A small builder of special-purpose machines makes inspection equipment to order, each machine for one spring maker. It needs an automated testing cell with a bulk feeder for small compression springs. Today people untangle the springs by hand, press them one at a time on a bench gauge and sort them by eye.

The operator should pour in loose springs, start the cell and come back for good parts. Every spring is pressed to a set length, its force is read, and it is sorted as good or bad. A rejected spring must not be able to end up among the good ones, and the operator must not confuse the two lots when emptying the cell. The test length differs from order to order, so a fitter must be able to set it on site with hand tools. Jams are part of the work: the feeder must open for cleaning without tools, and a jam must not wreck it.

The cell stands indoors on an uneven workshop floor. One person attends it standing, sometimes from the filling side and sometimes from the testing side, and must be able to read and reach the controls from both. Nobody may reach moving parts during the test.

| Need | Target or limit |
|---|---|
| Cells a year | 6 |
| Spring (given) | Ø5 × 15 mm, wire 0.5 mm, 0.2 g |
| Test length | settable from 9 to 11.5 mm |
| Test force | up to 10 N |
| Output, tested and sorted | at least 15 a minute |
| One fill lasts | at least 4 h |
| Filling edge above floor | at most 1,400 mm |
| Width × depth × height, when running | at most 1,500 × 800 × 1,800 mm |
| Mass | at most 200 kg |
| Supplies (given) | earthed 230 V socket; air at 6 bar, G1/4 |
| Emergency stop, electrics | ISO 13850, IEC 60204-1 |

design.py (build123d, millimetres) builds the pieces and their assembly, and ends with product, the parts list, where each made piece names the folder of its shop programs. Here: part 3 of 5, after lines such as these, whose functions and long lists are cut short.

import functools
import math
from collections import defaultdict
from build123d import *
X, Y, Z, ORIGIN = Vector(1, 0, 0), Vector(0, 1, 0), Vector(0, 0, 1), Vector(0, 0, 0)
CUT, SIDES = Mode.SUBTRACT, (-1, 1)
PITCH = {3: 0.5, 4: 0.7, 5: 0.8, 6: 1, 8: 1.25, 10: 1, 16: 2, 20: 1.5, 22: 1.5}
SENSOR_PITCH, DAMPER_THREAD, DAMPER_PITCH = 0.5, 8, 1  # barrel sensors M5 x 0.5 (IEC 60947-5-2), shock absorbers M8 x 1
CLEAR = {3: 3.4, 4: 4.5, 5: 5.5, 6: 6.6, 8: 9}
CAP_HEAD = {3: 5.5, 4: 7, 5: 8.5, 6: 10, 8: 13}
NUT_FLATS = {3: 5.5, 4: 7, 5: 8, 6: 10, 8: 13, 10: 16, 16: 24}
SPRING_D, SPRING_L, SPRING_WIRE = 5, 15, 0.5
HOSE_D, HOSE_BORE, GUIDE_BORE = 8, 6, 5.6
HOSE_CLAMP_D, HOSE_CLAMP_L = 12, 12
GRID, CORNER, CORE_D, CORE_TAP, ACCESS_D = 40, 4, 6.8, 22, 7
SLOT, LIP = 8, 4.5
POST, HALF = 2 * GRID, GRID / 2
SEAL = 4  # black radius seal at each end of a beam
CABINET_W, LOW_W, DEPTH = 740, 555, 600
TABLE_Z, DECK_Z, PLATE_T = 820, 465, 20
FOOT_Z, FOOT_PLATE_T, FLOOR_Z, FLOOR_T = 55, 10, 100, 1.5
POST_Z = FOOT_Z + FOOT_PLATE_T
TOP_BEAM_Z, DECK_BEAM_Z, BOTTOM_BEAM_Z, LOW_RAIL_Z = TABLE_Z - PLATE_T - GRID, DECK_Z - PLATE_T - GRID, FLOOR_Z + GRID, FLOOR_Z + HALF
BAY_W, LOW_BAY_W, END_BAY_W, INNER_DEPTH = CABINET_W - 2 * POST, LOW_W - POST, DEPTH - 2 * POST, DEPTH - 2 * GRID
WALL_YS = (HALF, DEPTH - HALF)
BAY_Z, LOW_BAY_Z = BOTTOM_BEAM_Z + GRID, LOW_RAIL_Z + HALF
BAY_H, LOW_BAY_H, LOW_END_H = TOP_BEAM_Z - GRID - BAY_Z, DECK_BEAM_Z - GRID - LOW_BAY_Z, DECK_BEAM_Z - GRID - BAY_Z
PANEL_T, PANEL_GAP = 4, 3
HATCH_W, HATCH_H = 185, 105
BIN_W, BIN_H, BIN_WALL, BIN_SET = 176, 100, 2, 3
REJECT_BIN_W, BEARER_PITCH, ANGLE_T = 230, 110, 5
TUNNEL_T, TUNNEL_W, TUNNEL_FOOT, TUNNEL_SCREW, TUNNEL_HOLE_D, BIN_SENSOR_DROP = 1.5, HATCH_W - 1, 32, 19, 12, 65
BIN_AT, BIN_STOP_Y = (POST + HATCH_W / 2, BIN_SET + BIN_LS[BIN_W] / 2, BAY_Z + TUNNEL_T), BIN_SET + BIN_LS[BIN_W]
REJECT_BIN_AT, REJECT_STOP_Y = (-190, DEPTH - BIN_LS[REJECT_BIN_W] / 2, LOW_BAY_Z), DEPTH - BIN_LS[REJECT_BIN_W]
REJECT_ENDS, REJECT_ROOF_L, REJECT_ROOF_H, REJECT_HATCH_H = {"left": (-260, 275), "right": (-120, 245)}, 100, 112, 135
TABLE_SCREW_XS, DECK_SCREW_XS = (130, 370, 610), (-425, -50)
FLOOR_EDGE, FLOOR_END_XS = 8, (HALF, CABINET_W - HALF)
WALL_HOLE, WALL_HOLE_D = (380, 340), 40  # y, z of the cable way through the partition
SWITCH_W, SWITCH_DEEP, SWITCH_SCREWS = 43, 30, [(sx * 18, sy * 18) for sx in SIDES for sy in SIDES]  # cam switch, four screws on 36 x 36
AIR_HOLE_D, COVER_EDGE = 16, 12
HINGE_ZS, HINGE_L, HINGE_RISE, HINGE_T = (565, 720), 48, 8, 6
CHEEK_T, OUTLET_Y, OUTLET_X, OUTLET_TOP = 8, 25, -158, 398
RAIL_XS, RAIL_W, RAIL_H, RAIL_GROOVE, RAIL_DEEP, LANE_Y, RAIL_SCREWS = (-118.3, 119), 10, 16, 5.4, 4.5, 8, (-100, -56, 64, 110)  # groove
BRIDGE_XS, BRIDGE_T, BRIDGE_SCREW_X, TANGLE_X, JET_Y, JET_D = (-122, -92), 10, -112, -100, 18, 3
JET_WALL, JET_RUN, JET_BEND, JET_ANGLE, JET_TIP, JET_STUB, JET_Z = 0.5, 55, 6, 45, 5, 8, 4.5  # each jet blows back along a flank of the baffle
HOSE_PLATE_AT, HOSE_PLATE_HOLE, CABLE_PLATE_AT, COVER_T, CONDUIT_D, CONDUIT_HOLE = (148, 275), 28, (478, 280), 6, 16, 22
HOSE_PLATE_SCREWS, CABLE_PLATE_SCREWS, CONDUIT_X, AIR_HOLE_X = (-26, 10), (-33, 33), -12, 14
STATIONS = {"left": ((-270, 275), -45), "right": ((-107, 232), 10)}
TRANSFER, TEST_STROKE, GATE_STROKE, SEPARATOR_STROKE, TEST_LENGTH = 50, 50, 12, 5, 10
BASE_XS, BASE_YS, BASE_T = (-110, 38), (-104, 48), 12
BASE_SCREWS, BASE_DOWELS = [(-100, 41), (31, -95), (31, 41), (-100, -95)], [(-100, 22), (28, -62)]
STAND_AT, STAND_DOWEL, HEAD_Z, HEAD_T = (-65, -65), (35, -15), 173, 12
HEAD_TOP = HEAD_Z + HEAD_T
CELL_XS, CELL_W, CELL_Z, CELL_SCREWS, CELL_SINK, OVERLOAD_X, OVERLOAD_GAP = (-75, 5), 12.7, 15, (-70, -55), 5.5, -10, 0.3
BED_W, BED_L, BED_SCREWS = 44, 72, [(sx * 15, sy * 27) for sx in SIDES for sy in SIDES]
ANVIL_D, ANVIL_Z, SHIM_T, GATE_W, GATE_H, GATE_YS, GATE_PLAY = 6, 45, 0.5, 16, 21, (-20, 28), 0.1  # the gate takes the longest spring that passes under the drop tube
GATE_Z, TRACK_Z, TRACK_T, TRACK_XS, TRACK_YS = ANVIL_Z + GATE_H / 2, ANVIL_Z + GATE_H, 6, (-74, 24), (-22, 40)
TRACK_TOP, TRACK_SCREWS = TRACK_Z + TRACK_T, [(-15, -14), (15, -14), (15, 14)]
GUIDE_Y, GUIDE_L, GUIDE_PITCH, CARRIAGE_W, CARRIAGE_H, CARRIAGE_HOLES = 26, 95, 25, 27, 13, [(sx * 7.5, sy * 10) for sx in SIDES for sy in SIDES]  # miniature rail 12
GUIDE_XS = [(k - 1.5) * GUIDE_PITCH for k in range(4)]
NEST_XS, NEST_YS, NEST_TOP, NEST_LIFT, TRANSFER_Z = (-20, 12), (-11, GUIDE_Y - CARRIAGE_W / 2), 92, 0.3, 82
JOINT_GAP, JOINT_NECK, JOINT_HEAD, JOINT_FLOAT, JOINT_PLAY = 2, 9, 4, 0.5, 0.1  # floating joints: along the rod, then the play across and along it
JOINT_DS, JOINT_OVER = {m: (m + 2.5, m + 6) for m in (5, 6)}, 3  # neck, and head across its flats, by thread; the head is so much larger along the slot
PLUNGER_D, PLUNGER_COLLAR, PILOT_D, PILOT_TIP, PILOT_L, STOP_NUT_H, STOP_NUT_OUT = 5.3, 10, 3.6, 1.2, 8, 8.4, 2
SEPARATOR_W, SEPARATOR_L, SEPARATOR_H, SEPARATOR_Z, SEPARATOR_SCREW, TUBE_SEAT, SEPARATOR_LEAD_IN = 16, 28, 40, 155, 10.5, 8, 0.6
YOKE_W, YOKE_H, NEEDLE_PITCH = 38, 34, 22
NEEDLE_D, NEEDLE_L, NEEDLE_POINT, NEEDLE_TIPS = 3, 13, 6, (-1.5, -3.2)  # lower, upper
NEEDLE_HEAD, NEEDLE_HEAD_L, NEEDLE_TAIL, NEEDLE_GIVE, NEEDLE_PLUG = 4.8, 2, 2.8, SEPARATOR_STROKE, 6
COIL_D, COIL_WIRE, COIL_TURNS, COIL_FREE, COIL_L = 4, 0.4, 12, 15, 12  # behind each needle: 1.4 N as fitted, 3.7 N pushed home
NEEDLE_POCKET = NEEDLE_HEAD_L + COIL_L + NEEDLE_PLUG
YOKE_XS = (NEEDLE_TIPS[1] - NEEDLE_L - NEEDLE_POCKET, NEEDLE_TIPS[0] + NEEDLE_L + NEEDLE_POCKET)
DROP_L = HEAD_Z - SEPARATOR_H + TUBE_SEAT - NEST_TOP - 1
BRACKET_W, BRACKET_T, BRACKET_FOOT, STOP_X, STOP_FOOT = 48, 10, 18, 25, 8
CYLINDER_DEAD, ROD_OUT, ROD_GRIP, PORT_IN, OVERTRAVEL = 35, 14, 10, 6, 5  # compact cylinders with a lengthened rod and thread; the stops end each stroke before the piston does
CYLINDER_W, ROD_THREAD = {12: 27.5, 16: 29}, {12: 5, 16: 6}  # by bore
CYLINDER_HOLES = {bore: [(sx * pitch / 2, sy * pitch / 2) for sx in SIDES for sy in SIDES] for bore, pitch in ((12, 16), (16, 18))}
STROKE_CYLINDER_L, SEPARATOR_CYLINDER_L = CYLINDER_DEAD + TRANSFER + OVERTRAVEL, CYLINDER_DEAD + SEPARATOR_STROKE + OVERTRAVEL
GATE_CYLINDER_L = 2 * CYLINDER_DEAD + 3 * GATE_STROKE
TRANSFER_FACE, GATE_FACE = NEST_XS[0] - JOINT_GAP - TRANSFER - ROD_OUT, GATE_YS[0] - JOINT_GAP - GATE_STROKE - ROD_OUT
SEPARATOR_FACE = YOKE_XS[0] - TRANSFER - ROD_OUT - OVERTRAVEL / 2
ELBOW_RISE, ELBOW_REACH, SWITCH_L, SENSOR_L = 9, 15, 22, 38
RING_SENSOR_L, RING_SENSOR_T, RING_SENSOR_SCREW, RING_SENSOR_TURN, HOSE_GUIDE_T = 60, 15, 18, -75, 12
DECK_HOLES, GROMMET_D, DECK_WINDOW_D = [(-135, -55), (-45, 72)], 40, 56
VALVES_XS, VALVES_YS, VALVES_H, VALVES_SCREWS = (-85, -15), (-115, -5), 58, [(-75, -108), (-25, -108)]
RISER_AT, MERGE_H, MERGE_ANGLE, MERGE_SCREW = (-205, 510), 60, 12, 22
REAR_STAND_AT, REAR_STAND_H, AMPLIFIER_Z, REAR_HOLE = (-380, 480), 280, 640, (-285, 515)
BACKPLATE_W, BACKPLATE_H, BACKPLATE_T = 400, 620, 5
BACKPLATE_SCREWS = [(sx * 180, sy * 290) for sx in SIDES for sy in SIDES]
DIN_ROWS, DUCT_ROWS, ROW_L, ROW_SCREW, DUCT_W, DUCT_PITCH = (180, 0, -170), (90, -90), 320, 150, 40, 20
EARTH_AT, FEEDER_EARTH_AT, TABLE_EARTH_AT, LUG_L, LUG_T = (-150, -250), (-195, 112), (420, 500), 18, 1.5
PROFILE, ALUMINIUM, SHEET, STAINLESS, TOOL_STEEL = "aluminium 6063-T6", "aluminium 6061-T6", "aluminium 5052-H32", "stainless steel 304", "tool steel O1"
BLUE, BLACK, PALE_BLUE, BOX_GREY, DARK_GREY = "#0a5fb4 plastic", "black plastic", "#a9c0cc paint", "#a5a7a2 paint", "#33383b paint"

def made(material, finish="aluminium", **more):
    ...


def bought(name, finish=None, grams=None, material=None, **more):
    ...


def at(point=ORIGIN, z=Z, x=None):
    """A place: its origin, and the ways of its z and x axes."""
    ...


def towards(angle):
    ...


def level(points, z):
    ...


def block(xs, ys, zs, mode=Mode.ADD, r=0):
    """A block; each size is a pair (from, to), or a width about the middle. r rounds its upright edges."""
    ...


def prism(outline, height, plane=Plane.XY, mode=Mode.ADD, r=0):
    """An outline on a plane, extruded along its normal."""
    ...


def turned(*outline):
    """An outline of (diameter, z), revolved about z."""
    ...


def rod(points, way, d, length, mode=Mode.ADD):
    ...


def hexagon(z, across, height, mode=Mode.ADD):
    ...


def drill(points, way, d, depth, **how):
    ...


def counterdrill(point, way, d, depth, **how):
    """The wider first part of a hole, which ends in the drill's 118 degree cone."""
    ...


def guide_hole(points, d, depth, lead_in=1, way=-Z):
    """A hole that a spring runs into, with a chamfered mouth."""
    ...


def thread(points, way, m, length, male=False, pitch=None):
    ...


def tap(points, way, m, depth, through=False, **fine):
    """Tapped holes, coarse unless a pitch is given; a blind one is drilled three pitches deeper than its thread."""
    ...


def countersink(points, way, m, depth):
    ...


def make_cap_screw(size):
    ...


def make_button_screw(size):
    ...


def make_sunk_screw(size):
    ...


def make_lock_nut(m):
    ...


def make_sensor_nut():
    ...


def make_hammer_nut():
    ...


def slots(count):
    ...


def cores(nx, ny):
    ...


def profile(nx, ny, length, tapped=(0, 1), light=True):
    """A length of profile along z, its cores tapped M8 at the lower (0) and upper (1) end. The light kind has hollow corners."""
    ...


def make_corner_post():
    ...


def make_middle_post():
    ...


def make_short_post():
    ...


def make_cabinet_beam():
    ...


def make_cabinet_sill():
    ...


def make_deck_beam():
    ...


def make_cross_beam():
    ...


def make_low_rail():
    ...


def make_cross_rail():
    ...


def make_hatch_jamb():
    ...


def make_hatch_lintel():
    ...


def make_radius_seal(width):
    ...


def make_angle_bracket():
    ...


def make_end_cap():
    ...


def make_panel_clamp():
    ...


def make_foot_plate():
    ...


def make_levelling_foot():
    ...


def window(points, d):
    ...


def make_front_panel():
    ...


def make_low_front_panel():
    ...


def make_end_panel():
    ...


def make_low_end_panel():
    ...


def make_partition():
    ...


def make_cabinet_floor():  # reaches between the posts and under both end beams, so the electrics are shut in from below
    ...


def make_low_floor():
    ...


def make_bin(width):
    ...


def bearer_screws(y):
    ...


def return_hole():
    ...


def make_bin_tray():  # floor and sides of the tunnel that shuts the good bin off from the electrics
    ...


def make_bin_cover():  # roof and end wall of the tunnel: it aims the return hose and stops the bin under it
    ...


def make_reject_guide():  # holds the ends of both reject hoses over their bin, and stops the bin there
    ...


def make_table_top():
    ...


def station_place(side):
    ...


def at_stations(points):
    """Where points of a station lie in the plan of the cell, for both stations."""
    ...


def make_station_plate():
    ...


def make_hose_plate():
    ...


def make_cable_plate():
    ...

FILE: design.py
@made(ALUMINIUM)
def make_sensor_bridge():
    x0, x1 = BRIDGE_XS
    with BuildPart() as plate:
        block(BRIDGE_XS, 2 * (OUTLET_Y + CHEEK_T) + 4, (0, BRIDGE_T), r=2)
        drill([(x1, s * JET_Y, JET_Z) for s in SIDES], -X, JET_D + 0.1, x1 - x0)
        countersink([(BRIDGE_SCREW_X, s * (OUTLET_Y + CHEEK_T / 2), BRIDGE_T) for s in SIDES], -Z, 4, BRIDGE_T)
        tap([(TANGLE_X, s * LANE_Y, BRIDGE_T) for s in SIDES], -Z, 5, BRIDGE_T, through=True, pitch=SENSOR_PITCH)
        tap([(BRIDGE_SCREW_X, s * JET_Y, BRIDGE_T) for s in SIDES], -Z, 3, BRIDGE_T / 2, through=True)
    return plate.part


@made(STAINLESS, "stainless steel")
def make_blow_off_jet():
    with BuildPart() as jet:
        with BuildLine() as path:
            run = Line((0, 0), (JET_RUN, 0))
            bend = JernArc(run @ 1, run % 1, JET_BEND, JET_ANGLE)
            Line(bend @ 1, bend @ 1 + (bend % 1) * JET_TIP)
        with BuildSketch(Plane.YZ):
            Circle(JET_D / 2)
            Circle(JET_D / 2 - JET_WALL, mode=CUT)
        sweep(path=path.line)
    return jet.part


def sensor_barrel():
    """It looks along -z from the origin."""
    thread([ORIGIN], Z, 5, 26, male=True, pitch=SENSOR_PITCH)
    rod([(0, 0, 26)], Z, 7, SENSOR_L - 26)


@bought("optical proximity sensor M5 x 0.5, 24 V", "#3a3c40 paint", 6, "stainless steel")
def make_optical_sensor():
    with BuildPart() as sensor:
        sensor_barrel()
    return sensor.part


@bought("through-beam optical sensor M5 x 0.5, 24 V, with a taught threshold: {}", "#3a3c40 paint", 6, "stainless steel")
def make_light_barrier(end):
    with BuildPart() as sensor:
        sensor_barrel()
    return sensor.part


@bought("inductive ring sensor for 8 mm hose, 24 V, with M8 plug", "#1668c8 plastic", 30, "PA6")
def make_ring_sensor():
    with BuildPart() as sensor:  # the hose runs along z
        rod([(0, 0, -RING_SENSOR_T / 2)], Z, 22, RING_SENSOR_T)
        block((0, RING_SENSOR_L - 18), 16, RING_SENSOR_T, r=2)
        rod([(RING_SENSOR_L, 0, 0)], -X, 9, 18)
        window([(0, 0)], HOSE_D + 0.2)
        window([(RING_SENSOR_SCREW, 0)], CLEAR[4])
    return sensor.part


@bought("inductive hose sensor with spring clip for 8 mm hose, 24 V, with M8 plug", "#1668c8 plastic", 20, "PA6")
def make_hose_sensor():
    with BuildPart() as sensor:  # the hose runs along z
        block((-7, RING_SENSOR_L - 18), 14, RING_SENSOR_T, r=3)
        rod([(RING_SENSOR_L, 0, 0)], -X, 9, 18)
        window([(0, 0)], HOSE_D)
        block((-7, 0), HOSE_D - 0.8, RING_SENSOR_T, CUT)
    return sensor.part


@bought("compression spring 5 x 15, wire 0.5, the workpiece", "steel", 0.2, "spring steel", prop=True)
def make_workpiece():
    with BuildPart() as spring:
        turned((SPRING_D - 2 * SPRING_WIRE, 0), (SPRING_D, 0), (SPRING_D, SPRING_L), (SPRING_D - 2 * SPRING_WIRE, SPRING_L))
    return spring.part


# ---------------------------------------------------------------- Test station

def bracket_feet():
    """The screws that hold the transfer bracket, the gate bracket and the stop post to the base."""
    return [p for s in SIDES for p in ((TRANSFER_FACE + BRACKET_T / 2, s * BRACKET_FOOT), (s * BRACKET_FOOT, GATE_FACE + BRACKET_T / 2), (STOP_X + BRACKET_T / 2, s * STOP_FOOT))]


def stand_cores():
    return [(STAND_AT[0] + x, STAND_AT[1]) for x in slots(2)]


def stand_dowels():
    """Head plate and stand are drilled and reamed together for these, screwed tight, once a gauge pin has lined up plunger, nest and track; they stay a pair."""
    return [(STAND_AT[0] + s * STAND_DOWEL[0], STAND_AT[1] + s * STAND_DOWEL[1]) for s in SIDES]


@made(ALUMINIUM)
def make_station_base():
    with BuildPart() as plate:
        block(BASE_XS, BASE_YS, (0, BASE_T), r=6)
        drill(level(BASE_SCREWS, 0), Z, CLEAR[6], BASE_T)
        for spot, d in zip(level(BASE_DOWELS, 0), (6.02, 6.05)):  # dowel, diamond pin
            drill([spot], Z, d, BASE_T, ream=True)
        drill([(0, s * GATE_STROKE, 0) for s in SIDES], Z, HOSE_CLAMP_D, BASE_T, ream=True)
        drill([ORIGIN], Z, 4, BASE_T)  # a key reaches the anvil's screw, to centre it in the bed
        countersink(level(stand_cores(), 0), Z, 8, BASE_T)
        countersink(level(bracket_feet() + BED_SCREWS, 0), Z, 5, BASE_T)
        drill([(x, 0, 0) for x in CELL_SCREWS], Z, CLEAR[5], BASE_T)  # with play, to swing the load cell until its anvil stands free in the bed
        drill([(x, 0, 0) for x in CELL_SCREWS], Z, CAP_HEAD[5] + 1.5, CELL_SINK, flat=True)
        tap([(OVERLOAD_X, 0, 0)], Z, 4, BASE_T, through=True)
    return plate.part


@made(PROFILE)
def make_station_stand():
    with BuildPart() as bar:
        profile(2, 1, HEAD_Z - BASE_T, light=False)
        for spot in level(stand_dowels(), HEAD_Z - BASE_T):
            counterdrill(spot - Vector(STAND_AT), -Z, 5.97, 14, ream=True, together=True)
    return bar.part


@made(PROFILE)
def make_rear_stand():
    with BuildPart() as bar:
        profile(3, 1, REAR_STAND_H, tapped=(0,))
    return bar.part


def ring_sensor_screw():
    return X * -TRANSFER + towards(RING_SENSOR_TURN) * RING_SENSOR_SCREW


@made(ALUMINIUM)
def make_head_plate():
    x0, y0 = STAND_AT[0] - GRID - 2, STAND_AT[1] - HALF - 2
    with BuildPart() as plate:
        prism([(x0, y0), (x0 + POST + 4, y0), (20, -26), (20, 26), (x0, 26)], HEAD_T, r=5)
        drill(level(stand_cores(), HEAD_T), -Z, CLEAR[8], HEAD_T)  # with play, to line the plunger up with the nest
        drill(level(stand_dowels(), HEAD_T), -Z, 6.02, HEAD_T, ream=True, together=True)  # opened to a slip fit in the same setting, so that the head lifts off
        countersink([(SEPARATOR_FACE + BRACKET_T / 2, s * BRACKET_FOOT, HEAD_T) for s in SIDES], -Z, 5, HEAD_T)
        countersink([(-TRANSFER, s * SEPARATOR_SCREW, HEAD_T) for s in SIDES], -Z, 3, HEAD_T)
        countersink(level(CYLINDER_HOLES[16], 0), Z, 4, HEAD_T)
        drill([(0, 0, HEAD_T)], -Z, PLUNGER_COLLAR + 3, HEAD_T)
        drill([(-TRANSFER, 0, HEAD_T)], -Z, HOSE_CLAMP_D, HEAD_T, ream=True)
        tap([ring_sensor_screw() + Z * HEAD_T], -Z, 4, HEAD_T, through=True)
    return plate.part


def cylinder_bracket(height, bore):
    """A plate on the front face of a cylinder, whose rod runs along z; its foot lies at y = -height."""
    prism([(-BRACKET_W / 2, -height), (BRACKET_W / 2, -height), (BRACKET_W / 2, 8), (16, 16), (-16, 16), (-BRACKET_W / 2, 8)], BRACKET_T, r=1)
    drill([(0, 0, BRACKET_T)], -Z, 10, BRACKET_T)
    countersink(level(CYLINDER_HOLES[bore], BRACKET_T), -Z, 4, BRACKET_T)
    tap([(s * BRACKET_FOOT, -height, BRACKET_T / 2) for s in SIDES], Y, 5, 10)

@made(ALUMINIUM)
def make_transfer_bracket():
    with BuildPart() as plate:
        cylinder_bracket(TRANSFER_Z - BASE_T, 16)
    return plate.part


@made(ALUMINIUM)
def make_gate_bracket():
    with BuildPart() as plate:
        cylinder_bracket(GATE_Z - BASE_T, 12)
    return plate.part


@made(ALUMINIUM)
def make_separator_bracket():
    with BuildPart() as plate:
        cylinder_bracket(HEAD_Z - SEPARATOR_Z, 12)
    return plate.part


@made(ALUMINIUM)
def make_stop_post():
    with BuildPart() as plate:
        block(28, (BASE_T - TRANSFER_Z, 12), (0, BRACKET_T), r=1)
        tap([(0, 0, BRACKET_T)], -Z, DAMPER_THREAD, BRACKET_T, through=True, pitch=DAMPER_PITCH)
        drill([(0, GATE_Z - TRANSFER_Z, BRACKET_T)], -Z, 9, BRACKET_T)  # the light barrier's receiver stands through it
        tap([(s * STOP_FOOT, BASE_T - TRANSFER_Z, BRACKET_T / 2) for s in SIDES], Y, 5, 10)
    return plate.part


@bought("shock absorber M8 x 1 with stop sleeve, 1 J", "blackened steel", 14, "steel")
def make_shock_absorber():
    with BuildPart() as damper:  # its stop face is z = 0
        thread([ORIGIN], Z, DAMPER_THREAD, 32, male=True, pitch=DAMPER_PITCH)
        hexagon(32, 6, 4)
    return damper.part


@bought("beam load cell 50 N, 80 x 12.7 x 12.7, 10 V", "aluminium", 30, "aluminium")
def make_load_cell():
    with BuildPart() as cell:
        block(CELL_XS, CELL_W, (0, CELL_W))
        rod([(sum(CELL_XS) / 2 + s * 4, -CELL_W / 2, CELL_W / 2) for s in SIDES], Y, 10, CELL_W, CUT)
        thread([(x, 0, 0) for x in CELL_SCREWS], Z, 5, CELL_W)
        window([(0, 0)], CLEAR[3])
    return cell.part


@made(SHEET)
def make_cell_spacer():
    with BuildPart() as shim:
        block((CELL_XS[0], CELL_SCREWS[1] + 7), 16, (0, CELL_Z - BASE_T), r=1)
        window([(x, 0) for x in CELL_SCREWS], CLEAR[5])
    return shim.part


@bought("shim ring DIN 988 3 x 6, picked from 0.1 to 1 thick", "steel", 0.1, "spring steel")
def make_anvil_shim():
    with BuildPart() as shim:
        turned((3.1, 0), (ANVIL_D, 0), (ANVIL_D, SHIM_T), (3.1, SHIM_T))
    return shim.part


@made(TOOL_STEEL, "steel")
def make_anvil():
    height = ANVIL_Z - CELL_Z - CELL_W - SHIM_T
    with BuildPart() as anvil:  # shimmed to lie flush with the floor of the bed, or up to 0.05 under it
        turned((0, 0), (ANVIL_D, 0), (ANVIL_D, height - 0.2), (ANVIL_D - 0.4, height), (0, height))
        tap([ORIGIN], Z, 3, 9)
    return anvil.part


@made("aluminium 7075-T6", "#55575a anodised aluminium")
def make_gate_bed():
    with BuildPart() as bed:  # bridges the load cell; heights count from the deck
        block(BED_W, BED_L, (BASE_T, TRACK_Z))
        block(GATE_W, BED_L, (ANVIL_Z, TRACK_Z), CUT)
        block(BED_W, CELL_W + 1.3, (BASE_T, CELL_Z + CELL_W + 2.3), CUT)
        guide_hole([(0, 0, ANVIL_Z)], ANVIL_D + 0.4, ANVIL_Z - BASE_T, 0.3)
        guide_hole([(0, s * GATE_STROKE, ANVIL_Z) for s in SIDES], HOSE_BORE, ANVIL_Z - BASE_T)  # reject, good
        tap(level(TRACK_SCREWS, TRACK_Z), -Z, 4, 11)
        tap(level(BED_SCREWS, BASE_T), Z, 5, 10)
        tap([(-BED_W / 2, GATE_STROKE, GATE_Z)], X, 5, (BED_W - GATE_W) / 2, through=True)  # the air that blows a good spring to the bin
        for s in SIDES:  # the light barrier's sender and receiver
            tap([(s * BED_W / 2, 0, GATE_Z)], X * -s, 5, (BED_W - GATE_W) / 2, through=True, pitch=SENSOR_PITCH)
    return bed.part


@bought("floating joint with T-head, for a piston rod M{}", "blackened steel", 5, "steel")
def make_floating_joint(m):
    neck, head = JOINT_DS[m]
    with BuildPart() as joint:
        turned((0, 0), (neck, 0), (neck, JOINT_NECK), (head + JOINT_OVER, JOINT_NECK), (head + JOINT_OVER, JOINT_NECK + JOINT_HEAD), (0, JOINT_NECK + JOINT_HEAD))
        block(head, head + JOINT_OVER, (0, JOINT_NECK + JOINT_HEAD), Mode.INTERSECT)  # the slot holds it by these flats, so it cannot turn with the rod
        thread([ORIGIN], Z, m, ROD_GRIP + 2)
    return joint.part


def t_slot_sizes(m):
    """Half the width of neck and head, and the depths between which the head lies."""
    lip = JOINT_NECK - JOINT_GAP - JOINT_PLAY / 2
    return *(d / 2 + JOINT_FLOAT for d in JOINT_DS[m]), lip, lip + JOINT_HEAD + JOINT_PLAY


def t_slot(foot, way, m, height):
    """An upright slot in which a floating joint pushes and pulls, but finds its own place across the rod."""
    neck, head, lip, floor = t_slot_sizes(m)
    half = [(neck, 0), (neck, lip), (head, lip), (head, floor)]
    prism(half + [(-x, y) for x, y in half[::-1]], height, Plane(foot, way.cross(Z), Z), CUT)


@made(TOOL_STEEL, "steel")
def make_gate():
    width, height = GATE_W - GATE_PLAY, GATE_H - GATE_PLAY
    with BuildPart() as gate:  # its tail keeps the good hole shut while the other lane blows
        block(width, GATE_YS, height)
        guide_hole([(0, 0, height / 2)], HOSE_BORE, height, 0.5)
        drill([(-width / 2, 0, 0)], X, 2.5, width)  # full light passes only when the gate is centred and empty; over the good hole the air comes in here
        t_slot((0, GATE_YS[0], -height / 2), Y, 5, height)
    return gate.part


@made(TOOL_STEEL, "blackened steel")
def make_track():
    with BuildPart() as plate:
        block(TRACK_XS, TRACK_YS, (0, TRACK_T), r=3)
        guide_hole([(0, 0, TRACK_T)], GUIDE_BORE + 0.2, TRACK_T, 0.5)
        guide_hole([ORIGIN], GUIDE_BORE + 0.2, 1, way=Z)  # presses a spring that stands too high down into the gate
        countersink(level(TRACK_SCREWS, TRACK_T), -Z, 4, TRACK_T)
        tap([(x - TRANSFER / 2, GUIDE_Y, TRACK_T) for x in GUIDE_XS], -Z, 3, TRACK_T, through=True)
    return plate.part


def guide_section(length, play, mode=Mode.ADD):
    half = [(6 + play, -play), (6 + play, 3.6), (5 + play, 4.6), (5 + play, 5.4), (6 + play, 6.4), (6 + play, 8 + play)]
    prism(half + [(-y, z) for y, z in half[::-1]], length, Plane.YZ.offset(-length / 2), mode)


@bought("profile rail and carriage miniature 12, standard, 95 long, 2.84 kN", "ground steel", 62, "bearing steel")
def make_guide_rail():
    with BuildPart() as rail:
        guide_section(GUIDE_L, 0)
        with Locations(*[(x, 0, 8) for x in GUIDE_XS]):
            CounterBoreHole(1.75, 3, 4.5)
    return rail.part


@bought("profile rail and carriage miniature 12, standard, 95 long, 2.84 kN", "ground steel", 34, "bearing steel")
def make_carriage():
    with BuildPart() as carriage:
        block(21.7, CARRIAGE_W, (3, CARRIAGE_H))
        block(34.7, 26, (3, CARRIAGE_H - 0.5))
        guide_section(40, 0.05, CUT)
        thread(level(CARRIAGE_HOLES, CARRIAGE_H), -Z, 3, 3.5)
    return carriage.part


@made(TOOL_STEEL, "blackened steel")
def make_nest():
    with BuildPart() as nest:  # its bore is the z axis; heights count from the deck. It bears on the carriage's reference side
        block(NEST_XS, NEST_YS, (TRACK_TOP + NEST_LIFT, NEST_TOP))
        block(NEST_XS, (0, GUIDE_Y + 14), (TRACK_TOP + CARRIAGE_H, NEST_TOP))
        guide_hole([(0, 0, NEST_TOP)], GUIDE_BORE, NEST_TOP - TRACK_TOP - NEST_LIFT)
        drill([(x, GUIDE_Y + y, NEST_TOP) for x, y in CARRIAGE_HOLES], -Z, CLEAR[3], NEST_TOP - TRACK_TOP - CARRIAGE_H)
        t_slot((NEST_XS[0], 0, TRACK_TOP), X, 6, NEST_TOP - TRACK_TOP)
    return nest.part


@made(TOOL_STEEL, "steel")
def make_plunger():
    top, collar, shoulder = HEAD_TOP - ROD_OUT, NEST_TOP + TEST_STROKE + STOP_NUT_OUT, ANVIL_Z + TEST_LENGTH + TEST_STROKE
    with BuildPart() as plunger:  # the nut on its fine thread lands on the nest: it sets the test length, 1 mm a turn from 8.5 to 12, against a gauge pin
        turned((0, top), (PLUNGER_COLLAR - 1.4, top), (PLUNGER_COLLAR, top - 0.7), (PLUNGER_COLLAR, collar), (PLUNGER_D, collar), (PLUNGER_D, shoulder), (PILOT_D, shoulder),
               (PILOT_D, shoulder - PILOT_L + 3), (PILOT_TIP, shoulder - PILOT_L), (0, shoulder - PILOT_L))
        fillet(plunger.edges().filter_by(GeomType.CIRCLE).filter_by_position(Axis.Z, collar - 1, collar + 1).sort_by(SortBy.RADIUS)[0], 0.5)
        thread([(0, 0, top - 0.7)], -Z, PLUNGER_COLLAR, top - 0.7 - collar, male=True)
        tap([(0, 0, top)], -Z, 6, ROD_GRIP + 2)
    return plunger.part


@bought("ISO4032 M10x1")
def make_stop_nut():
    with BuildPart() as nut:
        hexagon(0, NUT_FLATS[PLUNGER_COLLAR], STOP_NUT_H)
        Hole(PLUNGER_COLLAR / 2)
    return nut.part


@bought("ISO4035 M10x1")
def make_stop_lock_nut():
    with BuildPart() as nut:
        hexagon(0, NUT_FLATS[PLUNGER_COLLAR], PLUNGER_COLLAR / 2)
        Hole(PLUNGER_COLLAR / 2)
    return nut.part


@made("aluminium 7075-T6", "#55575a anodised aluminium")
def make_separator_body():
    top, bottom = HEAD_Z - SEPARATOR_Z, HEAD_Z - SEPARATOR_Z - SEPARATOR_H
    with BuildPart() as body:  # its origin lies in the bore, midway between the needles
        block(SEPARATOR_W, SEPARATOR_L, (bottom, top), r=4.5)
        guide_hole([(0, 0, top)], HOSE_BORE, SEPARATOR_H, SEPARATOR_LEAD_IN)
        drill([(0, 0, bottom)], Z, HOSE_D + 0.1, TUBE_SEAT, flat=True)
        drill([(SEPARATOR_W / 2, 0, s * NEEDLE_PITCH / 2) for s in SIDES], -X, NEEDLE_D + 0.2, SEPARATOR_W)
        tap([(0, s * SEPARATOR_SCREW, top) for s in SIDES], -Z, 3, 9)
    return body.part


@made("acetal (POM)", BLACK)
def make_separator_yoke():
    with BuildPart() as yoke:  # slides on the body; the ends of its window are the stops
        block(YOKE_XS, YOKE_W, YOKE_H, r=2)
        block((-SEPARATOR_W / 2 - SEPARATOR_STROKE, SEPARATOR_W / 2), SEPARATOR_L + 0.3, YOKE_H, CUT, r=4.5)
        tap([(YOKE_XS[0], 0, 0)], X, 5, ROD_GRIP + 2)
        for s, x in zip(SIDES, YOKE_XS[::-1]):  # a needle's head lies on the floor of each pocket, with a spring and a plug behind it
            mouth = Vector(x, 0, s * NEEDLE_PITCH / 2)
            drill([mouth], X * s, 6 - PITCH[6], NEEDLE_POCKET, flat=True, tap=6, tap_depth=NEEDLE_PLUG + 2)
            thread([mouth], X * s, 6, NEEDLE_PLUG + 2)
            drill([mouth + X * s * NEEDLE_POCKET], X * s, NEEDLE_D + 0.1, 4)
    return yoke.part


@made(TOOL_STEEL, "steel")
def make_needle():
    back = NEEDLE_L + NEEDLE_HEAD_L
    with BuildPart() as needle:  # its point is the origin; the tail guides the spring and ends the needle's give
        turned((0, 0), (0.2, 0), (1.6, NEEDLE_POINT - 1), (NEEDLE_D, NEEDLE_POINT), (NEEDLE_D, NEEDLE_L), (NEEDLE_HEAD, NEEDLE_L), (NEEDLE_HEAD, back),
               (NEEDLE_TAIL, back), (NEEDLE_TAIL, back + COIL_L - NEEDLE_GIVE), (0, back + COIL_L - NEEDLE_GIVE))
    return needle.part


@made("spring steel", "steel")
def make_needle_spring():  # a needle that meets a coil gives way at a tenth of the force that would bend it
    with BuildPart() as spring:
        turned((COIL_D - 2 * COIL_WIRE, 0), (COIL_D, 0), (COIL_D, COIL_L), (COIL_D - 2 * COIL_WIRE, COIL_L))
    return spring.part


@made(STAINLESS, "stainless steel")
def make_drop_tube():
    with BuildPart() as tube:
        turned((HOSE_BORE, 0), (HOSE_D, 0), (HOSE_D, DROP_L), (HOSE_BORE, DROP_L))
        guide_hole([Z * DROP_L], HOSE_BORE, 1, SEPARATOR_LEAD_IN)
    return tube.part


@made("acetal (POM)", BLACK)
def make_hose_guide():
    with BuildPart() as arm:
        block((-TRANSFER - 16, CYLINDER_W[16] / 2), CYLINDER_W[16], (0, HOSE_GUIDE_T), r=4)
        drill([(-TRANSFER, 0, HOSE_GUIDE_T)], -Z, HOSE_D + 0.5, HOSE_GUIDE_T)
        drill(level(CYLINDER_HOLES[16][::3], HOSE_GUIDE_T), -Z, CLEAR[4], HOSE_GUIDE_T)
        for s in SIDES:  # the switch leads pass here
            block(8, (s * 8, s * 20), (0, HOSE_GUIDE_T), CUT, r=3)
    return arm.part


def merge_inlet(side):
    """Mouth and inward way of one branch of the Y."""
    way = Vector(-side * math.sin(math.radians(MERGE_ANGLE)), 0, math.cos(math.radians(MERGE_ANGLE)))
    return Z * -12 - way * (MERGE_H - 12), way


@made(ALUMINIUM)
def make_y_piece():  # joins the good springs of both lanes
    with BuildPart() as body:  # drawn flat, with its top at y = 0; each inlet has a face square to it
        mouth, way = merge_inlet(1)
        ridge, half = mouth.Z + mouth.X * way.X / way.Z, MERGE_SCREW + 8
        eave = ridge - half * way.X / way.Z
        prism([(-half, 0), (-half, eave), (0, ridge), (half, eave), (half, 0)], 20, Plane.XY.offset(-10))
        counterdrill(ORIGIN, -Y, HOSE_D + 0.1, HOSE_CLAMP_L + 1)  # the return hose's clamp lies above, in the deck
        for s in SIDES:
            mouth, way = (Vector(v.X, v.Z) for v in merge_inlet(s))
            counterdrill(mouth, way, HOSE_CLAMP_D, HOSE_CLAMP_L + 1, ream=True)
            drill([mouth], way, HOSE_BORE, MERGE_H - 12)
        tap([(s * MERGE_SCREW, 0, 0) for s in SIDES], -Y, 5, 12)
    return body.part


@bought("press-in hose clamp with toothed collet clip and seal, for 8 mm hose", "nickel", 5, "brass")
def make_hose_clamp():
    d = HOSE_CLAMP_D + 0.04
    with BuildPart() as clamp:  # its mouth is z = 0
        turned((HOSE_D, 0), (d, 0), (d, 1 - HOSE_CLAMP_L), (d - 0.6, -HOSE_CLAMP_L), (HOSE_D, -HOSE_CLAMP_L))
    return clamp.part


def cylinder_ports(length):
    return [-PORT_IN, PORT_IN - length] + [-length / 2] * (length == GATE_CYLINDER_L)


def cylinder_body(length, bore):
    """Compact cylinder behind its front face z = 0: ports on +y, a switch groove on each x side."""
    width = CYLINDER_W[bore]
    block(width, width, (-length, 0), r=3)
    for s in SIDES:
        block((s * (width / 2 - 4.5), s * width), 5, (-length, 0), CUT)
    rod([ORIGIN], -Z, bore / 2 + 0.1, length - 12, CUT)
    thread(level(CYLINDER_HOLES[bore], 0), -Z, 4, 9)
    thread(level(CYLINDER_HOLES[bore], -length), Z, 4, 9)
    thread([(0, width / 2, z) for z in cylinder_ports(length)], -Y, 5, 5)


def cylinder_rod(length, bore):
    d, m = bore / 2, ROD_THREAD[bore]
    shoulder = ROD_OUT - m / 2 - 2
    rod([(0, 0, shoulder)], -Z, d, shoulder + length - 12)
    for s in SIDES:  # spanner flats
        block((s * (d - 1) / 2, s * d), d, (shoulder - 3.5, shoulder), CUT)
    thread([(0, 0, shoulder)], Z, m, ROD_OUT + ROD_GRIP - shoulder, male=True)


@bought("compact air cylinder 16 x 55, long rod, outside thread M6, 121 N at 6 bar", "aluminium", 135, "aluminium")
def make_stroke_cylinder():
    with BuildPart() as body:
        cylinder_body(STROKE_CYLINDER_L, 16)
    return body.part


@bought("compact air cylinder 16 x 55, long rod, outside thread M6, 121 N at 6 bar", "stainless steel", 38, "stainless steel")
def make_stroke_rod():
    with BuildPart() as piston:
        cylinder_rod(STROKE_CYLINDER_L, 16)
    return piston.part


@bought("compact air cylinder 12 x 10, long rod, outside thread M5, 68 N at 6 bar", "aluminium", 65, "aluminium")
def make_separator_cylinder():
    with BuildPart() as body:
        cylinder_body(SEPARATOR_CYLINDER_L, 12)
    return body.part


@bought("compact air cylinder 12 x 10, long rod, outside thread M5, 68 N at 6 bar", "stainless steel", 14, "stainless steel")
def make_separator_rod():
    with BuildPart() as piston:
        cylinder_rod(SEPARATOR_CYLINDER_L, 12)
    return piston.part


@bought("three-position compact air cylinder 12 x 12 + 12, outside thread M5, 68 N at 6 bar", "aluminium", 170, "aluminium")
def make_gate_cylinder():
    with BuildPart() as body:
        cylinder_body(GATE_CYLINDER_L, 12)
    return body.part


@bought("three-position compact air cylinder 12 x 12 + 12, outside thread M5, 68 N at 6 bar", "stainless steel", 33, "stainless steel")
def make_gate_rod():
    with BuildPart() as piston:
        cylinder_rod(GATE_CYLINDER_L, 12)
    return piston.part


@bought("magnetic cylinder switch 24 V, with clamp screw", BLACK, 4, "PA6")
def make_cylinder_switch():
    with BuildPart() as switch:
        block(4.5, 5, (0, SWITCH_L))
    return switch.part


@bought("swivel flow control elbow M5, for 4 mm tube", BLACK, 9, "brass")
def make_air_elbow():
    with BuildPart() as elbow:  # the tube leaves along x
        hexagon(0, 8, 3)
        turned((0, 3), (9, 3), (9, 15), (6, 15), (6, 21), (0, 21))
        rod([(0, 0, ELBOW_RISE)], X, 8, ELBOW_REACH)
        thread([ORIGIN], -Z, 5, 4, male=True)
        rod([(0, 0, -4)], Z, 2, ELBOW_RISE + 5.5, CUT)
        rod([(0, 0, ELBOW_RISE)], X, 2.5, ELBOW_REACH, CUT)
    return elbow.part


@bought("rubber grommet, hole x wall {}", "black rubber", material="rubber")
def make_grommet(size):
    d, wall = map(float, size.split("x"))
    with BuildPart() as grommet:
        turned((d - 4, -wall - 3), (d - 1, -wall - 3), (d + 1.4, -wall), (d, -wall), (d, 0), (d + 5, 0), (d + 3, 2), (d - 2, 2), (d - 4, 1))
    return grommet.part


def valve_port(hole, k):
    """Where the k-th lead that comes down through a deck hole meets the valve terminal, and its place in the hole."""
    deep, across = k // 4 - 1.5, k % 4 - 1.5
    (x, y), z = DECK_HOLES[hole], -PLATE_T - 36 + 10 * deep
    if hole == 0:
        return Vector(VALVES_XS[0], y + 14 * across, z), Vector(x + 6 * deep, y + 6 * across)
    return Vector(x + 14 * across, VALVES_YS[1], z), Vector(x + 6 * across, y - 6 * deep)


@bought("valve terminal, six 5/2 solenoid valves 24 V 1 W and twelve sensor inputs", "#8f979d plastic", 620, "aluminium")
def make_valve_terminal():
    x0, x1 = VALVES_XS
    with BuildPart() as unit:  # hangs under the deck
        block(VALVES_XS, VALVES_YS, (-PLATE_T - 12, -PLATE_T))
        block(VALVES_XS, (VALVES_YS[0] + 14, VALVES_YS[1]), (-PLATE_T - VALVES_H, -PLATE_T))
        for k in range(6):
            block((x0 + 4, x1 - 4), (VALVES_YS[0] + 18 + 15 * k, VALVES_YS[0] + 31 + 15 * k), (-PLATE_T - VALVES_H - 16, -PLATE_T))
        thread(level(VALVES_SCREWS, -PLATE_T), -Z, 5, 12)
    return unit.part


@bought("strain gauge amplifier, two channels, 24 V 2 W", "#9aa3ad paint", 180, "aluminium")
def make_amplifier():
    with BuildPart() as unit:
        block(130, 36, (0, HINGE_T), r=3)
        block(90, 36, (0, 18), r=3)
        countersink([(s * 55, 0, HINGE_T) for s in SIDES], -Z, 6, HINGE_T)
    return unit.part


# ---------------------------------------------------------------- Electrics and air supply

def row_screws(rows):
    return [(s * ROW_SCREW, y) for y in rows for s in SIDES]


@made(SHEET)
def make_mounting_plate():
    with BuildPart() as plate:
        block(BACKPLATE_W, BACKPLATE_H, (-BACKPLATE_T, 0), r=5)
        window(BACKPLATE_SCREWS, CLEAR[6])
        tap(level(row_screws(DIN_ROWS + DUCT_ROWS) + [EARTH_AT], 0), -Z, 4, BACKPLATE_T, through=True)
    return plate.part


@bought("earth ring lug M4 with captive toothed lock washer, 1.5 mm2", "tin", 1.5, "copper")
def make_earth_lug():
    with BuildPart() as lug:  # the wire leaves along x
        rod([ORIGIN], Z, 8.5, LUG_T)
        block((0, 8), 4, (0, LUG_T))
        rod([(7, 0, 2.6)], X, 5, LUG_L - 7)
        window([(0, 0)], CLEAR[4])
    return lug.part


@bought("mounting rail EN 60715, 35 x 7.5, 320 long", "zinc steel", 105, "mild steel")
def make_din_rail():
    half = [(13.5, 0), (13.5, 6.5), (17.5, 6.5), (17.5, 7.5), (12.5, 7.5), (12.5, 1)]
    with BuildPart() as rail:
        prism(half + [(-y, z) for y, z in half[::-1]], ROW_L, Plane.YZ.offset(-ROW_L / 2))
        window(row_screws([0]), CLEAR[4])
    return rail.part


@bought("slotted wiring duct 40 x 40, 320 long", "grey plastic", 110, "PVC")
def make_wiring_duct():
    with BuildPart() as duct:
        block(ROW_L, DUCT_W, (0, DUCT_W))
        block(ROW_L, DUCT_W - 3, (1, DUCT_W), CUT)
        with Locations((0, 0, DUCT_W / 2 + 6)), GridLocations(DUCT_PITCH, 1, ROW_L // DUCT_PITCH - 1, 1):
            Box(9, DUCT_W, DUCT_W, mode=CUT)
        window(row_screws([0]), CLEAR[4])
    return duct.part


def rail_unit(width, depth):
    """A case that clips on an EN 60715 rail, with a step and a row of terminal screws above and below."""
    block(width, 90, (2, 42))
    block(width, 48, (42, depth))
    block(width, 35, (6.5, 7.5), CUT)
    block(width, 34, (2, 6.5), CUT)
    with Locations((0, 0, 42)), GridLocations(9, 70, max(int(width // 9) - 1, 1), 2):
        Box(4, 4, 6, mode=CUT)


@bought("circuit breaker 230 V 6 A, two poles, rail clip", "white plastic", 220, "PA6 V0")
def make_breaker():
    with BuildPart() as unit:
        rail_unit(36, 68)
        block(30, 8, (68, 78))
    return unit.part


@bought("power supply 230 V to 24 V 5 A, fused, rail clip", "aluminium", 600, "aluminium")
def make_power_supply():
    with BuildPart() as unit:
        rail_unit(64, 115)
    return unit.part


@bought("safety relay 24 V, two channels, three contacts 6 A, rail clip", "yellow plastic", 240, "PA6 V0")
def make_safety_relay():
    with BuildPart() as unit:
        rail_unit(50, 110)
    return unit.part


@bought("logic controller 24 V 7 W, 40 inputs, 32 outputs, two analogue inputs, rail clip", "#4a4e52 plastic", 750, "PC-ABS V0")
def make_controller():
    with BuildPart() as unit:
        rail_unit(196, 64)
    return unit.part


@bought("dc motor controller 24 V 5 A with current limit, set to 1 A, rail clip", "green plastic", 120, "PA6 V0")
def make_motor_controller():
    with BuildPart() as unit:
        rail_unit(50, 75)
    return unit.part


@bought("vibrator controller 230 V 1 A, phase angle, rail clip", "#8f979d plastic", 260, "PA6 V0")
def make_vibrator_controller():
    with BuildPart() as unit:
        rail_unit(60, 100)
        rod([(0, 0, 100)], Z, 16, 12)
    return unit.part


@bought("terminal strip, 36 three-deck through and earth terminals 2.5 mm2, 108 circuits, rail clip", "grey plastic", 680, "PA6 V0")
def make_terminal_strip():
    with BuildPart() as unit:
        rail_unit(196, 66)
    return unit.part


@bought("air manifold with three 3/2 solenoid valves 24 V 1 W and two plain outlets, rail clip", "#8f979d plastic", 420, "aluminium")
def make_air_manifold():
    with BuildPart() as unit:
        rail_unit(110, 70)
    return unit.part


@bought("main switch 230 V 16 A, two poles and earth terminal, for four screws M4 on 36 x 36", "grey plastic", 90, "PA6 V0")
def make_main_switch():
    with BuildPart() as switch:  # the panel's inner face is z = 0
        block(SWITCH_W, SWITCH_W, (-SWITCH_DEEP, 0), r=3)
        block(6, 6, (0, PANEL_T + 10))
        thread(level(SWITCH_SCREWS, 0), -Z, 4, 12)
    return switch.part


@bought("padlockable handle with front plate 48 x 48, for the main switch", "#d2281a plastic", 30, "PA6 V0")
def make_switch_handle():
    with BuildPart() as handle:  # it turns in its plate
        block(48, 48, (0, 4), r=4)
        rod([Z * 4], Z, 38, 8)
        block(10, 38, (12, 28), r=4)
        block(6.2, 6.2, (0, 11), CUT)
        window(SWITCH_SCREWS, CLEAR[4])
    return handle.part


@bought("cable gland M20 with strain relief clamp", "grey plastic", 12, "PA6")
def make_mains_gland():
    with BuildPart() as gland:
        hexagon(0, 24, 6)
        turned((0, 6), (22, 6), (22, 20), (15, 25), (0, 25))
        thread([ORIGIN], -Z, 20, 11, male=True)
        window([(0, 0)], 8)
    return gland.part


@bought("lock nut M20 for a cable gland", "grey plastic", 3, "PA6")
def make_gland_nut():
    with BuildPart() as nut:
        hexagon(0, 26, 6)
        thread([ORIGIN], Z, 20, 6)
    return nut.part


@bought("earthed mains plug CEE 7/7, 230 V 16 A", BLACK, 55, "PVC")
def make_mains_plug():
    with BuildPart() as plug:
        turned((0, 0), (37, 0), (37, 20), (24, 32), (12, 50), (0, 50))
        rod([(s * 9.5, 0, 0) for s in SIDES], -Z, 4.8, 19)
    return plug.part


@bought("air service unit G1/4: lockable valve, 5 um filter regulator 6 bar, dump valve 24 V, pressure switch", "#2c6a80 plastic", 950, "aluminium")
def make_air_unit():
    with BuildPart() as unit:  # its wall plate lies on z = 0; y points up
        block(190, 30, (0, HINGE_T), r=3)
        for x in (-46, 0, 46):
            block((x - 23, x + 23), 50, (HINGE_T, 52), r=4)
        rod([(0, 25, 29)], Y, 28, 78)  # regulator dome and knob
        rod([(0, -25, 29)], -Y, 38, 95)  # filter bowl
        rod([(0, 0, 52)], Z, 40, 16)  # gauge
        rod([(46, 25, 29)], Y, 30, 14)  # shut-off knob
        rod([(69, 0, 29)], -X, 13.2, 11, CUT)  # inlet G1/4
        block((-57, -35), (-60, -25), (18, 40))  # coil of the dump valve
        block((-57, -35), 30, (52, 70), r=2)  # pressure switch
        countersink([(s * 83, 0, HINGE_T) for s in SIDES], -Z, 6, HINGE_T)
    return unit.part


# ---------------------------------------------------------------- Putting it together

COPIES, HOSE_CLAMPS, BODIES = defaultdict(list), defaultdict(list), defaultdict(list, frame=[])
JOINS, JOINTS, STOPS, COUPLES, SPRINGS, DRIVES, TOOLS, CABLES, STRIPS = [], [], [], [], [], [], [], [], []


class Bench:
    """A sub-assembly in its own coordinates: it places copies, and notes the order in which they go on."""

    def __init__(self, name, frame=Location(), body="frame", steps=None):
        self.name, self.frame, self.body, self.steps = name, frame, body, [] if steps is None else steps

    def within(self, place=Location(), body=None):
        return Bench(self.name, self.frame * place, body or self.body, self.steps)

    def aside(self, name, place=Location(), body=None):
        return Bench(name, self.frame * place, body or self.body)

    def point(self, p):
        return (self.frame * Location(Vector(p))).position

    def way(self, v):
        return self.point(v) - self.frame.position

    def set(self, part, *places, body=None):
        names = [f"{part.label}-{len(COPIES[part.label]) + k + 1}" for k in range(len(places) or 1)]
        COPIES[part.label] += [self.frame * place for place in places or [Location()]]
        BODIES[body or self.body] += names
        return names

    def step(self, names, way, travel, then=None, **how):
        """then: a second move on the way out, in the cell's coordinates."""
        way_in = {"path": [self.way(way) * travel, then]} if then else {"from": self.way(way), "travel": travel}
        self.steps.append({"put": names, **way_in, **how})
        return names

    def put(self, part, *places, way=Z, travel=60, body=None, **how):
        return self.step(self.set(part, *places, body=body), way, travel, **how)

    def take(self, other, way=Z, travel=60, path=None):
        way_in = {"path": [self.way(v) for v in path]} if path else {"from": self.way(way), "travel": travel}
        self.steps += [{"group": other.name, "steps": other.steps}, {"put": ["@" + other.name], **way_in}]

    def screw(self, part, points, way, then=None):
        """Screws that go in along way."""
        return self.put(part, *[at(p, -way) for p in points], way=-way, travel=math.ceil(part.bounding_box().size.Z) + 8, then=then)

    def twist(self, part, point, out, along):
        """A hammer foot drops into the slot and is turned a quarter."""
        return self.put(part, at(point, out, along), way=out, travel=12, turn={"at": self.point(point), "axis": self.way(out), "angle": 90})[0]

    def nuts(self, points, out, along):
        for point in points:
            self.twist(make_hammer_nut(), point, out, along)

    def clamps(self, bar, points, out, along):
        names = [self.twist(make_panel_clamp(), point, out, along) for point in points]
        join(names, bar, "clamp")
        return names

    def joint(self, name, kind, point, axis, **more):
        JOINTS.append({"name": name, "type": kind, "on": "frame", "moves": name, "at": self.point(point), "axis": self.way(axis), **more})


def join(names, other, how):
    JOINS.extend([name, other, how] for name in names)


def copies(part):
    return [place * part for place in COPIES[part.label]]


def cover(bar, start, along, length, out, count=1, body="frame"):
    """Notes the strips for the slots of one face, whose middle line begins at start."""
    STRIPS.extend((bar, Vector(start) + along.cross(out) * s, along, length, out, body) for s in slots(count))


def member(part, start, along, span, cells=1, shown=(), body="frame", ends=(0, 1)):
    """A profile that spans an opening, with a radius seal and its frame screws started at each end."""
    bench = Bench(f"{part.label} {len(COPIES[part.label]) + 1} with screws", body=body)
    own = bench.within(at(start, along, X if along == Z else Z))
    bench.bar, = own.put(part, Pos(0, 0, SEAL))
    for end in ends:
        out, face = (Z, span) if end else (-Z, 0)
        own.put(make_radius_seal(cells * GRID), at((0, 0, face), -out), way=out)
        own.screw(make_button_screw("M8x25"), level(cores(cells, 1), face + out.Z * LIP), -out)
    for out in shown:
        cover(bench.bar, Vector(start) + along * SEAL + out * HALF, along, span - len(ends) * SEAL, out, cells, body)
    return bench


def stand_post(cell, part, x, y, turn, top, shown):
    post_bench = Bench(f"post at {x}, {y}", Pos(x, y))
    bar, = post_bench.put(part, Location((0, 0, POST_Z), (0, 0, turn)))
    post_bench.put(make_foot_plate(), Pos(0, 0, FOOT_Z), way=-Z)
    post_bench.screw(make_sunk_screw("M8x25"), level(cores(2, 2), FOOT_Z), Z)
    foot = post_bench.aside(f"foot at {x}, {y}")
    foot.put(make_levelling_foot())
    foot.put(make_lock_nut(16), at((0, 0, FOOT_Z), -Z), travel=80)
    post_bench.take(foot, -Z, 70)
    cell.take(post_bench)
    for out in shown:
        cover(bar, Vector(x, y, POST_Z) + out * GRID, Z, top - PLATE_T - POST_Z, out, 2)
    return bar


def fit_tunnel(tunnel):
    """Tray and cover close the good bin's place on all sides but the hatch. The sensor in the end wall stops the cycle while the bin is not home."""
    feet, lip = bearer_screws(TUNNEL_SCREW), level(bearer_screws(GRID - BIN_STOP_Y), HATCH_H + HALF)
    tunnel.nuts(level(feet, 0), Z, Y)
    tunnel.nuts(lip, Y, X)
    tunnel.put(make_bin_tray(), way=Y, then=Z * 150)
    roof = tunnel.aside("bin cover with sensor", Pos(0, 0, HATCH_H))
    fit_grommets(roof, *roof.put(make_bin_cover()), TUNNEL_HOLE_D, TUNNEL_T, level([return_hole()], 0), -Z)
    fit_locked(roof, make_optical_sensor(), at((0, -4, -BIN_SENSOR_DROP), Y), make_sensor_nut(), 4 + TUNNEL_T)
    roof.put(make_sensor_nut(), at(Z * -BIN_SENSOR_DROP, -Y), way=-Y, travel=20)
    tunnel.take(roof, Z, 150)
    tunnel.screw(make_button_screw("M6x14"), level(feet, 2 * TUNNEL_T), -Z)
    tunnel.screw(make_button_screw("M6x12"), [p + Y * TUNNEL_T for p in lip], -Y)

def build_frame(cell):
    """Beams slide down the slots of the posts and are tightened through key holes, each before the next; a panel goes into its clamps before the beam above it."""
    drop, outs = TABLE_Z, (-Y, Y)
    left, middle, right = ([stand_post(cell, part, x, y, turn, top, [out, *side]) for y, turn, out in zip((GRID, DEPTH - GRID), turns, outs)] for part, x, turns, top, side in (
        (make_short_post(), GRID - LOW_W, (-90, 180), DECK_Z, [-X]), (make_middle_post(), GRID, (0, 0), TABLE_Z, []), (make_corner_post(), CABINET_W - GRID, (0, 90), TABLE_Z, [X])))

    # Bottom frames, with the bearers of the two bins
    sills = {}
    for name, part, x, span, z, cells, bin_x, screw_xs, sheet in (
            ("cabinet", make_cabinet_sill(), POST, BAY_W, BOTTOM_BEAM_Z, 2, BIN_AT[0], TABLE_SCREW_XS[::2], make_cabinet_floor()),
            ("low bay", make_low_rail(), -LOW_BAY_W, LOW_BAY_W, LOW_RAIL_Z, 1, REJECT_BIN_AT[0], DECK_SCREW_XS, make_low_floor())):
        bottom = Bench(f"bottom of the {name}")
        sills[name] = front, rear = [member(part, (x, y, z), X, span, cells, [out]) for y, out in zip(WALL_YS, outs)]
        bottom.take(front)
        bearers = [member(make_cross_rail(), (bin_x + s * BEARER_PITCH / 2, GRID, z + (cells - 1) * HALF), Y, INNER_DEPTH) for s in SIDES]
        for bar in (*bearers, rear):
            bottom.take(bar, X, span)
        sills[name] += bearers
        if name == "cabinet":
            bottom.take(member(make_hatch_jamb(), (POST + HATCH_W + HALF, HALF, BAY_Z), Z, HATCH_H, shown=[-Y]), X, span)
            lintel = member(make_hatch_lintel(), (POST, HALF, BAY_Z + HATCH_H + HALF), X, HATCH_W + GRID, shown=[-Y], ends=(0,))
            bottom.take(lintel, -X, GRID + 10)
            join(bottom.put(make_end_cap(), at((POST + HATCH_W + GRID, HALF, BAY_Z + HATCH_H + HALF), X), way=X), lintel.bar, "press")
            fit_tunnel(bottom.within(Pos(bin_x, BIN_STOP_Y, BAY_Z)))
        else:
            guide = bottom.within(Location((bin_x, REJECT_STOP_Y, LOW_BAY_Z), (0, 0, 180)))
            guide.nuts(level(bearer_screws(TUNNEL_SCREW), 0), Z, Y)
            guide.put(make_reject_guide(), Pos(0, 0, REJECT_ROOF_H))
            guide.screw(make_button_screw("M6x12"), level(bearer_screws(TUNNEL_SCREW), TUNNEL_T), -Z)
        spots = [(x, y) for x in screw_xs for y in WALL_YS]
        bottom.nuts(level(spots, FLOOR_Z), -Z, X)
        bottom.put(sheet, Pos(0, 0, FLOOR_Z - FLOOR_T), way=-Z)
        bottom.screw(make_button_screw("M6x12"), level(spots, FLOOR_Z - FLOOR_T), Z)
        cell.take(bottom, Z, drop)

    # The cabinet's sills cover the key holes of the low rails' right ends: there the frame screw only guides, and a bracket holds
    for y, way in ((GRID, Y), (DEPTH - GRID, -Y)):
        corner = cell.within(at((0, y, LOW_RAIL_Z), X.cross(way), way))
        corner.nuts([X * HALF], Y, Z)
        corner.nuts([Y * HALF], X, Y)
        corner.put(make_angle_bracket(), way=(X + Y).normalized())
        for spot, out in ((X * HALF, Y), (Y * HALF, X)):
            corner.put(make_button_screw("M6x16"), at(spot + out * ANGLE_T, out), way=out, travel=45, then=Z * drop)

    # Front walls, and the beams of the rear
    for sheet, part, x, w, z, h, posts, sill, low_xs, high_xs, side_zs in (
            (make_low_front_panel(), make_deck_beam(), -LOW_BAY_W, LOW_BAY_W, LOW_BAY_Z, LOW_BAY_H, (left, middle), sills["low bay"], [-LOW_BAY_W / 2], [-LOW_BAY_W / 2], [[LOW_BAY_Z + LOW_BAY_H / 2]] * 2),
            (make_front_panel(), make_cabinet_beam(), POST, BAY_W, BAY_Z, BAY_H, (middle, right), sills["cabinet"], [484], [212, 528], ([515], [295, 605]))):
        held = cell.clamps(sill[0].bar, [(c, HALF, z) for c in low_xs], Z, X)
        for bars, face, way, zs in zip(posts, (x, x + w), (X, -X), side_zs):
            held += cell.clamps(bars[0], [(face, HALF, c) for c in zs], way, Z)
        name, = cell.put(sheet, at((x, HALF, z), -Y, X), travel=drop)
        front, rear = (member(part, (x, y, z + h + GRID), X, w, 2, [out]) for y, out in zip(WALL_YS, outs))
        join(held + front.clamps(front.bar, [(c, HALF, z + h) for c in high_xs], -Z, X), name, "clamp")
        for beam in (front, rear):
            cell.take(beam, Z, drop)

    # End walls and partition
    for sheet, x, h, posts, shown in ((make_low_end_panel(), HALF - LOW_W, LOW_END_H, left, [-X]), (make_partition(), HALF, BAY_H, middle, []), (make_end_panel(), CABINET_W - HALF, BAY_H, right, [X])):
        sill, beam = (member(make_cross_beam(), (x, POST, z), Y, END_BAY_W, 2, shown) for z in (BOTTOM_BEAM_Z, BAY_Z + h + GRID))
        held = sill.clamps(sill.bar, [(x, DEPTH / 2, BAY_Z)], Z, Y) + beam.clamps(beam.bar, [(x, DEPTH / 2, BAY_Z + h)], -Z, Y)
        floored = x in FLOOR_END_XS
        if floored:
            sill.nuts([(x, DEPTH / 2, FLOOR_Z)], -Z, Y)
        cell.take(sill, Z, drop)
        if floored:
            cell.screw(make_button_screw("M6x12"), [(x, DEPTH / 2, FLOOR_Z - FLOOR_T)], Z)
        for bar, face, way in zip(posts, (POST, DEPTH - POST), (Y, -Y)):
            held += cell.clamps(bar, [(x, face, BAY_Z + h / 2)], way, Z)
        join(held, *cell.put(sheet, at((x, POST, BAY_Z), X, Y), travel=drop), "clamp")
        cell.take(beam, Z, drop)
    fit_grommets(cell, "Partition-1", WALL_HOLE_D, PANEL_T, [(HALF + PANEL_T / 2, *WALL_HOLE)], X)
    for width, place, out, floors in ((BIN_W, BIN_AT, -Y, ["Bin tray-1"]), (REJECT_BIN_W, REJECT_BIN_AT, Y, [bearer.bar for bearer in sills["low bay"][2:]])):
        tub = cell.put(make_bin(width), Location(place), way=out, travel=DEPTH)
        for under in floors:
            join(tub, under, "rests")


def lay_plates(cell):
    for part, xs, z in ((make_station_plate(), DECK_SCREW_XS, DECK_Z), (make_table_top(), TABLE_SCREW_XS, TABLE_Z)):
        spots, plate = [(x, y) for x in xs for y in WALL_YS], Bench(f"{part.label} with fittings", Pos(0, 0, z))
        cell.nuts(level(spots, z - PLATE_T), Z, X)
        plate.put(part)
        (fit_deck if z == DECK_Z else fit_table)(plate)
        cell.take(plate, Z, 480)
        cell.screw(make_sunk_screw("M6x30"), level(spots, z), -Z)


def fit_table(table):
    fit_hose_clamp(table, "Table top-1", "return", (HOSE_PLATE_AT[0] + HOSE_PLATE_HOLE, HOSE_PLATE_AT[1], COVER_T), Z)
    for part, (x, y), screws in ((make_hose_plate(), HOSE_PLATE_AT, HOSE_PLATE_SCREWS), (make_cable_plate(), CABLE_PLATE_AT, CABLE_PLATE_SCREWS)):
        table.put(part, Pos(x, y))
        table.screw(make_sunk_screw("M5x16"), [(x + s, y, COVER_T) for s in screws], -Z)
    for d, x in ((CONDUIT_HOLE, CONDUIT_X), (AIR_HOLE_D, AIR_HOLE_X)):
        fit_grommets(table, "Cable plate-1", d, COVER_T, [(CABLE_PLATE_AT[0] + x, CABLE_PLATE_AT[1], COVER_T)], Z)
    fit_earth_lug(table.within(at((*TABLE_EARTH_AT, -PLATE_T), -Z, X)))
    build_feeder(table.within(Pos(0, 0, -TABLE_Z)))


def fit_deck(deck):
    fit_grommets(deck, "Station plate-1", GROMMET_D, PLATE_T, level(at_stations(DECK_HOLES) + [REAR_HOLE], 0), Z)
    fit_hose_clamp(deck, "Station plate-1", "return", (*RISER_AT, 0), Z)
    deck.put(make_valve_terminal(), *[Pos(0, 0, -DECK_Z) * station_place(side) for side in STATIONS], way=-Z)
    merge = deck.aside("y piece with clamps", Location((*RISER_AT, -PLATE_T)))
    body, = merge.put(make_y_piece(), flat(0))
    for side, (mouth, way) in zip(STATIONS, map(merge_inlet, SIDES)):
        fit_hose_clamp(merge, body, f"{side} good", mouth, -way)
    deck.take(merge, -Z)
    deck.screw(make_sunk_screw("M5x30"), level(at_stations(VALVES_SCREWS) + [(RISER_AT[0] + s * MERGE_SCREW, RISER_AT[1]) for s in SIDES], 0), -Z)
    stand = deck.within(Location(REAR_STAND_AT))
    stand.put(make_rear_stand())
    stand.screw(make_cap_screw("M8x35"), level(cores(3, 1), -PLATE_T), Z)
    spots = [Vector(1.5 * GRID, 0, AMPLIFIER_Z - DECK_Z + s * 55) for s in SIDES]
    stand.nuts(spots, X, Z)
    stand.put(make_amplifier(), at((1.5 * GRID, 0, AMPLIFIER_Z - DECK_Z), X, Z), way=X)
    stand.screw(make_sunk_screw("M6x16"), [p + X * HINGE_T for p in spots], -X)
